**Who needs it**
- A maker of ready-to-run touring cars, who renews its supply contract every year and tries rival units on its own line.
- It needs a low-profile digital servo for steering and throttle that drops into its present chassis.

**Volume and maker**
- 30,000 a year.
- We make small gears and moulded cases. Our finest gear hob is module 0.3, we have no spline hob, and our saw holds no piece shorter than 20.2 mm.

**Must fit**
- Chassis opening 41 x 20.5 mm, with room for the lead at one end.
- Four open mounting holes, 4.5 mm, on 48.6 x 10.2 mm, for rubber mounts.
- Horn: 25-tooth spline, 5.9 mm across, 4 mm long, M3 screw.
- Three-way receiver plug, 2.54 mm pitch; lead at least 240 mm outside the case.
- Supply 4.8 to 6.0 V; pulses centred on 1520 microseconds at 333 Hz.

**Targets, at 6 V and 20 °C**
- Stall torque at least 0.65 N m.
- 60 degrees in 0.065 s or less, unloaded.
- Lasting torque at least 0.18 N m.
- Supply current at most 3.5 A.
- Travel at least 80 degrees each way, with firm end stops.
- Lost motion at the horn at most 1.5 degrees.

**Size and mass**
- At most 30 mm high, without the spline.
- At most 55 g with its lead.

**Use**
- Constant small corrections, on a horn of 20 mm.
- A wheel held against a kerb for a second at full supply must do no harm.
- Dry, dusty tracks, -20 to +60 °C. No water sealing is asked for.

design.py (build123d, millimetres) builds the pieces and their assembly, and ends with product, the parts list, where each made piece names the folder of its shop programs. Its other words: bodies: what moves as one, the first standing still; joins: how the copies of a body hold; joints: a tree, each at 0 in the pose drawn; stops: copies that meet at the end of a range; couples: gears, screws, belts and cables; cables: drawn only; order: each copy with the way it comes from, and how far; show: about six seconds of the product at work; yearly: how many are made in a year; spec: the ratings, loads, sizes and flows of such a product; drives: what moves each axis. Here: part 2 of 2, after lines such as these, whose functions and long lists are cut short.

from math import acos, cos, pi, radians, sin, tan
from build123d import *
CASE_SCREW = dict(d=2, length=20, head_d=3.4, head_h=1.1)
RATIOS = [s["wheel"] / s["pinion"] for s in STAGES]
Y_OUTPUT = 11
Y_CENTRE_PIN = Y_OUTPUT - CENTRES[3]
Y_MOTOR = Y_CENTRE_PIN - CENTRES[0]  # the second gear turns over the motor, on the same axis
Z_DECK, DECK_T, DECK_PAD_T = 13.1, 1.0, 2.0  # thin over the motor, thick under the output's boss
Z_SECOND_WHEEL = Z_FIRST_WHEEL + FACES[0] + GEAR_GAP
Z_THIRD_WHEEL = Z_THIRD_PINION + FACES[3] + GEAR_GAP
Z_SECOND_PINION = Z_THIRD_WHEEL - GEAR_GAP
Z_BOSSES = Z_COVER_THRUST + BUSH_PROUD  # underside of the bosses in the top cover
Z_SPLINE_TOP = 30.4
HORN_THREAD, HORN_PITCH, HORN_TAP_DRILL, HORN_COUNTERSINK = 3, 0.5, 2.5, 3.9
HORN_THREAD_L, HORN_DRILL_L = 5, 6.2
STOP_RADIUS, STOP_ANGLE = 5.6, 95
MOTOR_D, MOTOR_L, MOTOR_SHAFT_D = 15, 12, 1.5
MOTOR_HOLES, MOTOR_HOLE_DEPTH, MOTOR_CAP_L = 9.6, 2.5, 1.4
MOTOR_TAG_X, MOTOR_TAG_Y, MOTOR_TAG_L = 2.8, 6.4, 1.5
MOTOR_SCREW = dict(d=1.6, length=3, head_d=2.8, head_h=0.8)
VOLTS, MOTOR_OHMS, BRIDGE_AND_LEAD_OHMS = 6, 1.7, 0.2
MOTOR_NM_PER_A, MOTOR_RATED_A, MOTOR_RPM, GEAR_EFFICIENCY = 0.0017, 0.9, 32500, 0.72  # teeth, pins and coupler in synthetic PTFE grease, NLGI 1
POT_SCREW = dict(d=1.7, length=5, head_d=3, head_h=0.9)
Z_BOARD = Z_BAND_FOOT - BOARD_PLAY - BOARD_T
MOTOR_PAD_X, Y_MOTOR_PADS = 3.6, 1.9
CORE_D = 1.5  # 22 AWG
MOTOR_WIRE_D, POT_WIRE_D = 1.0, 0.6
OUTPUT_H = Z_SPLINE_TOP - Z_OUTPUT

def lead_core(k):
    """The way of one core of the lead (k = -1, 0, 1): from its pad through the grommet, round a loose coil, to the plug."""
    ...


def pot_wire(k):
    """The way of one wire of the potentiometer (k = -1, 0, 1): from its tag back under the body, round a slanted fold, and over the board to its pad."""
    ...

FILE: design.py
def tapping(d, length, **head):
    return [{"male": True, "d": d, "pitch": -0.3 * d, "from": [0, 0, 0], "to": [0, 0, -length]}]


def made(folder, material, finish):
    return {"folder": folder, "material": material, "finish": finish}


# Motor and potentiometer are units sold to servo makers; their sizes and ratings are assumed, not from a catalogue
MOTOR = "coreless motor 15 x 12, shaft 1.5 g5, 6 V, 32500 rpm, 6 mN m and 3.5 A at stall"
POTENTIOMETER = "servo potentiometer 9 mm, 5k linear, 220 degrees, double-flat shaft 2.5"
UPPER, LOWER = "ball bearing MR106ZZ W2.5, two shields, 6 x 10 x 2.5", "ball bearing MR85, open, 5 x 8 x 2"
RATIO = RATIOS[0] * RATIOS[1] * RATIOS[2] * RATIOS[3]
NM_PER_A = MOTOR_NM_PER_A * RATIO * GEAR_EFFICIENCY  # at the output
STALL_A = VOLTS / (MOTOR_OHMS + BRIDGE_AND_LEAD_OHMS)
UP, DOWN = [0, 0, 1], [0, 0, -1]
Z_MOTOR_TAGS = Z_DECK - MOTOR_L + MOTOR_CAP_L / 2

product = {
    "name": "Low-profile digital RC servo",
    "yearly": 30000,
    "pieces": {
        "Top cover": made("top_cover", "PA6-GF30", "black plastic"),
        "Gear deck": made("gear_deck", "PA6-GF30", "black plastic"),
        "Bottom cover": made("bottom_cover", "PA6-GF30", "black plastic"),
        "Band": made("band", "aluminium 6063-T6", "#b0141c anodised aluminium"),
        "Label": made("label", "PET", "#e0182d plastic"),
        "Grommet": made("grommet", "rubber NBR", "black rubber"),
        # The last stage's flanks bear 430 MPa at the rated torque and 800 at stall; 7075 starts to yield under 840.
        "Output gear": {**made("output_gear", "aluminium 7075-T6", "nickel"), "threads": [
            {"male": False, "d": HORN_THREAD, "pitch": HORN_PITCH, "from": [0, 0, OUTPUT_H], "to": [0, 0, OUTPUT_H - HORN_THREAD_L]}]},
        "Third pinion": made("third_pinion", "aluminium 7075-T6", "nickel"),
        "Third wheel": made("third_wheel", "aluminium 7075-T6", "nickel"),
        "Second pinion": made("second_pinion", "aluminium 7075-T6", "nickel"),
        "Second wheel": made("second_wheel", "aluminium 7075-T6", "nickel"),
        "First pinion": made("first_pinion", "aluminium 7075-T6", "nickel"),
        "First wheel": made("first_wheel", "brass C360", "brass"),
        "Motor pinion": made("motor_pinion", "brass C360", "brass"),
        "Pin bush": made("pin_bush", "brass C360", "brass"),
        "Coupler": made("coupler", "acetal (POM)", "white plastic"),
        "Control board": made("control_board", "FR4", "green plastic"),
        "Insulating pad": made("insulating_pad", "PET", "#d9a441 plastic"),
        "Motor stator": {"bought": MOTOR, "material": "steel", "finish": "nickel", "grams": 13.4,
                         "threads": [{"male": False, "d": MOTOR_SCREW["d"], "pitch": 0.35, "from": [sx * MOTOR_HOLES / 2, 0, 0], "to": [sx * MOTOR_HOLES / 2, 0, -MOTOR_HOLE_DEPTH]} for sx in (-1, 1)]},
        "Motor rotor": {"bought": MOTOR, "material": "steel", "finish": "copper", "grams": 1.6},
        "Potentiometer body": {"bought": POTENTIOMETER, "material": "PBT-GF30", "finish": "dark green plastic", "grams": 1.5},
        "Potentiometer shaft": {"bought": POTENTIOMETER, "material": "brass", "finish": "brass", "grams": 0.4},
        "Upper bearing inner ring": {"bought": UPPER, "material": "bearing steel 100Cr6", "finish": "steel", "grams": 0.18},
        "Upper bearing outer ring": {"bought": UPPER, "material": "bearing steel 100Cr6", "finish": "steel", "grams": 0.38},
        "Lower bearing inner ring": {"bought": LOWER, "material": "bearing steel 100Cr6", "finish": "steel", "grams": 0.09},
        "Lower bearing outer ring": {"bought": LOWER, "material": "bearing steel 100Cr6", "finish": "steel", "grams": 0.17},
        "Centre pin": {"bought": "hardened dowel pin 1.5 m6 x 12, steel, ISO 8734", "material": "hardened steel, 60 HRC", "finish": "ground steel", "grams": 0.17},
        "Short pin": {"bought": "hardened dowel pin 1.5 m6 x 8, steel, ISO 8734", "material": "hardened steel, 60 HRC", "finish": "ground steel", "grams": 0.11},
        "Stop pin": {"bought": "hardened dowel pin 1.5 m6 x 6, steel, ISO 8734", "material": "hardened steel, 60 HRC", "finish": "ground steel", "grams": 0.08},
        "Case screw": {"bought": "thread-forming screw for plastics 2 x 20, low pan head, black zinc", "material": "steel", "finish": "blackened steel", "grams": 0.5, "threads": tapping(**CASE_SCREW)},
        "Potentiometer screw": {"bought": "thread-forming screw for plastics 1.7 x 5, low pan head", "material": "steel", "finish": "zinc steel", "grams": 0.1, "threads": tapping(**POT_SCREW)},
        "Motor screw": {"bought": "precision screw M1.6 x 3, low pan head, with locking patch", "material": "steel", "finish": "zinc steel", "grams": 0.07,
                        "threads": [{"male": True, "d": MOTOR_SCREW["d"], "pitch": 0.35, "from": [0, 0, 0], "to": [0, 0, -MOTOR_SCREW["length"]]}]},
        "Plug": {"bought": "JR servo plug for supply and signal, 6 V DC 3 A, 3 sockets at 2.54, crimped on its lead", "material": "PA6", "finish": "black plastic", "grams": 0.9},
    },
    "bodies": {
        "case": ["Bottom cover-1"],
        "output": ["Output gear-1", "Stop pin-1", "Coupler-1", "Potentiometer shaft-1", "Upper bearing inner ring-1", "Lower bearing outer ring-1"],
        "third gear": ["Third pinion-1", "Third wheel-1"],
        "second gear": ["Second pinion-1", "Second wheel-1"],
        "first gear": ["First pinion-1", "First wheel-1"],
        "rotor": ["Motor rotor-1", "Motor pinion-1"],
    },
    "joins": [
        ["Motor pinion-1", "Motor rotor-1", "press"],
        ["First pinion-1", "First wheel-1", "press"],
        ["Second pinion-1", "Second wheel-1", "press"],
        ["Third pinion-1", "Third wheel-1", "press"],
        ["Stop pin-1", "Output gear-1", "press"],
        ["Lower bearing outer ring-1", "Output gear-1", "press"],
        ["Lower bearing inner ring-1", "Gear deck-1", "press"],
        ["Upper bearing outer ring-1", "Top cover-1", "press"],
        # The coupler is only pinched across its flats, and slides along them with about 3 N
        ["Coupler-1", "Output gear-1", "press"],
        ["Coupler-1", "Potentiometer shaft-1", "press"],
        ["Pin bush-1", "Gear deck-1", "press"],
        ["Pin bush-2", "Gear deck-1", "press"],
        ["Pin bush-3", "Top cover-1", "press"],
        ["Pin bush-4", "Top cover-1", "press"],
        ["Label-1", "Top cover-1", "glue"],
        ["Insulating pad-1", "Potentiometer body-1", "glue"],
    ],
    "joints": [
        {"name": "output", "type": "hinge", "on": "case", "moves": "output", "at": [0, Y_OUTPUT, Z_BOSSES], "axis": UP, "range": [-STOP_ANGLE, STOP_ANGLE]},
        {"name": "third gear", "type": "hinge", "on": "case", "moves": "third gear", "at": [0, Y_CENTRE_PIN, Z_THIRD_WHEEL], "axis": UP},
        {"name": "second gear", "type": "hinge", "on": "case", "moves": "second gear", "at": [0, Y_MOTOR, Z_SECOND_PINION], "axis": UP},
        {"name": "first gear", "type": "hinge", "on": "case", "moves": "first gear", "at": [0, Y_CENTRE_PIN, Z_SECOND_WHEEL], "axis": UP},
        {"name": "rotor", "type": "hinge", "on": "case", "moves": "rotor", "at": [0, Y_MOTOR, Z_DECK], "axis": UP},
    ],
    "stops": [{"joint": "output", "at": end * STOP_ANGLE, "between": ["Stop pin-1", "Top cover-1"]} for end in (-1, 1)],
    "couples": [
        {"follows": "third gear", "drive": "output", "ratio": -RATIOS[3], "between": ["Third pinion-1", "Output gear-1"]},
        {"follows": "second gear", "drive": "third gear", "ratio": -RATIOS[2], "between": ["Second pinion-1", "Third wheel-1"]},
        {"follows": "first gear", "drive": "second gear", "ratio": -RATIOS[1], "between": ["First pinion-1", "Second wheel-1"]},
        {"follows": "rotor", "drive": "first gear", "ratio": -RATIOS[0], "between": ["Motor pinion-1", "First wheel-1"]},
    ],
    "drives": [{"joint": "output", "by": ["Motor stator-1", "Motor rotor-1"], "rated": round(MOTOR_RATED_A * NM_PER_A, 2),
                "peak": round(STALL_A * NM_PER_A, 2), "speed": round(MOTOR_RPM * 6 / RATIO), "brake": False}],
    # Supply: 4.8 to 6 V, 3.2 A for the moment of a stall, from the receiver by the lead's red and brown cores to J1. Pulling the plug stops the drive.
    # 3.3 V, 10 mA: regulator U2 on the board, for the controller U1 and the potentiometer's track.
    # Command: pulses on the orange core, J1 to U1. Motor: bridge Q1 to Q4, 5 A, from J2 by the red and the black wire.
    # Potentiometer: RV1's pads by three thin wires; its wiper goes to U1's converter.
    # U1's firmware closes the loop, keeps the travel off the stops and cuts a lasting stall; it is not part of this design
    # The potentiometer's wires are long enough to be soldered with the board turned out of the band; they fold as it goes in.
    # The motor's two are then soldered to its underside, and are the only ones to undo for service.
    "cables": [
        *[{"d": CORE_D, "finish": colour, "through": lead_core(k)} for k, colour in ((-1, "#6b3a24 plastic"), (0, "#d8261e plastic"), (1, "#f59a23 plastic"))],
        *[{"d": MOTOR_WIRE_D, "finish": colour, "through": [["case", [k * MOTOR_TAG_X, Y_MOTOR + MOTOR_TAG_Y, Z_MOTOR_TAGS], [0, 1, 0]],
                                                            ["case", [k * MOTOR_PAD_X, Y_MOTOR_PADS, Z_BOARD - MOTOR_WIRE_D / 2], [0, 1, 0]]]}
          for k, colour in ((-1, "red plastic"), (1, "black plastic"))],
        *[{"d": POT_WIRE_D, "finish": colour, "through": pot_wire(k)} for k, colour in ((-1, "black plastic"), (0, "white plastic"), (1, "red plastic"))],
    ],
    "order": [
        {"group": "motor", "steps": [{"put": ["Motor stator-1", "Motor rotor-1"]}, {"put": ["Motor pinion-1"], "from": UP, "travel": 5}]},
        {"group": "first gear", "steps": [{"put": ["First wheel-1"]}, {"put": ["First pinion-1"], "from": UP, "travel": 5}]},
        {"group": "second gear", "steps": [{"put": ["Second wheel-1"]}, {"put": ["Second pinion-1"], "from": UP, "travel": 5}]},
        {"group": "third gear", "steps": [{"put": ["Third pinion-1"]}, {"put": ["Third wheel-1"], "from": UP, "travel": 5}]},
        {"group": "output gear", "steps": [
            {"put": ["Output gear-1"]},
            {"put": ["Stop pin-1"], "from": UP, "travel": 15},
            {"put": ["Coupler-1"], "from": DOWN, "travel": 8},
            {"put": ["Lower bearing inner ring-1", "Lower bearing outer ring-1"], "from": DOWN, "travel": 6}]},
        {"group": "top cover", "steps": [
            {"put": ["Top cover-1"]},
            {"put": ["Pin bush-3", "Pin bush-4"], "from": DOWN, "travel": 16},
            {"put": ["Upper bearing inner ring-1", "Upper bearing outer ring-1"], "from": DOWN, "travel": 16}]},
        {"put": ["Gear deck-1"]},
        {"put": ["Pin bush-1", "Pin bush-2"], "from": UP, "travel": 8},
        {"put": ["Potentiometer body-1", "Potentiometer shaft-1"], "from": DOWN, "travel": 14},
        {"put": ["Potentiometer screw-1", "Potentiometer screw-2"], "from": DOWN, "travel": 8},
        {"put": ["Insulating pad-1"], "from": DOWN, "travel": 5},
        {"put": ["@first gear"], "from": [1, 0, 0], "travel": 20},
        {"put": ["Centre pin-1"], "from": UP, "travel": 10},
        {"put": ["@motor"], "from": DOWN, "travel": 10},
        {"put": ["Motor screw-1", "Motor screw-2"], "from": UP, "travel": 10},
        {"put": ["@output gear"], "from": UP, "travel": 12},
        {"put": ["Short pin-1"], "from": UP, "travel": 10},
        {"put": ["@second gear"], "from": UP, "travel": 16},
        {"put": ["@third gear"], "from": UP, "travel": 16},
        {"put": ["@top cover"], "from": UP, "travel": 22},
        {"put": ["Band-1"], "from": DOWN, "travel": 14},
        {"put": ["Control board-1"], "from": DOWN, "travel": 8},
        {"put": ["Grommet-1"], "from": DOWN, "travel": 8},
        {"put": ["Plug-1"], "from": UP, "travel": 8},
        {"put": ["Bottom cover-1"], "from": DOWN, "travel": 8},
        {"put": [f"Case screw-{n}" for n in (1, 2, 3, 4)], "from": DOWN, "travel": 24},
        {"put": ["Label-1"], "from": UP, "travel": 8},
    ],
    "show": [{"move": {"output": angle}, "seconds": seconds} for angle, seconds in ((45, 0.7), (-45, 1), (90, 1.4), (-90, 1.9), (0, 1))],
    # The loads are the stall torque, and its push at a horn of 20 mm.
    "spec": {"grams": 48, "volts": VOLTS, "mates": [["Output gear-1", "M3"]],
             "loads": [{"joint": "output", "newton_metres": round(STALL_A * NM_PER_A, 2)},
                       {"on": "Output gear-1", "newtons": 36, "way": [1, 0, 0], "at": [0, Y_OUTPUT, Z_SPLINE_TOP]}]},
}
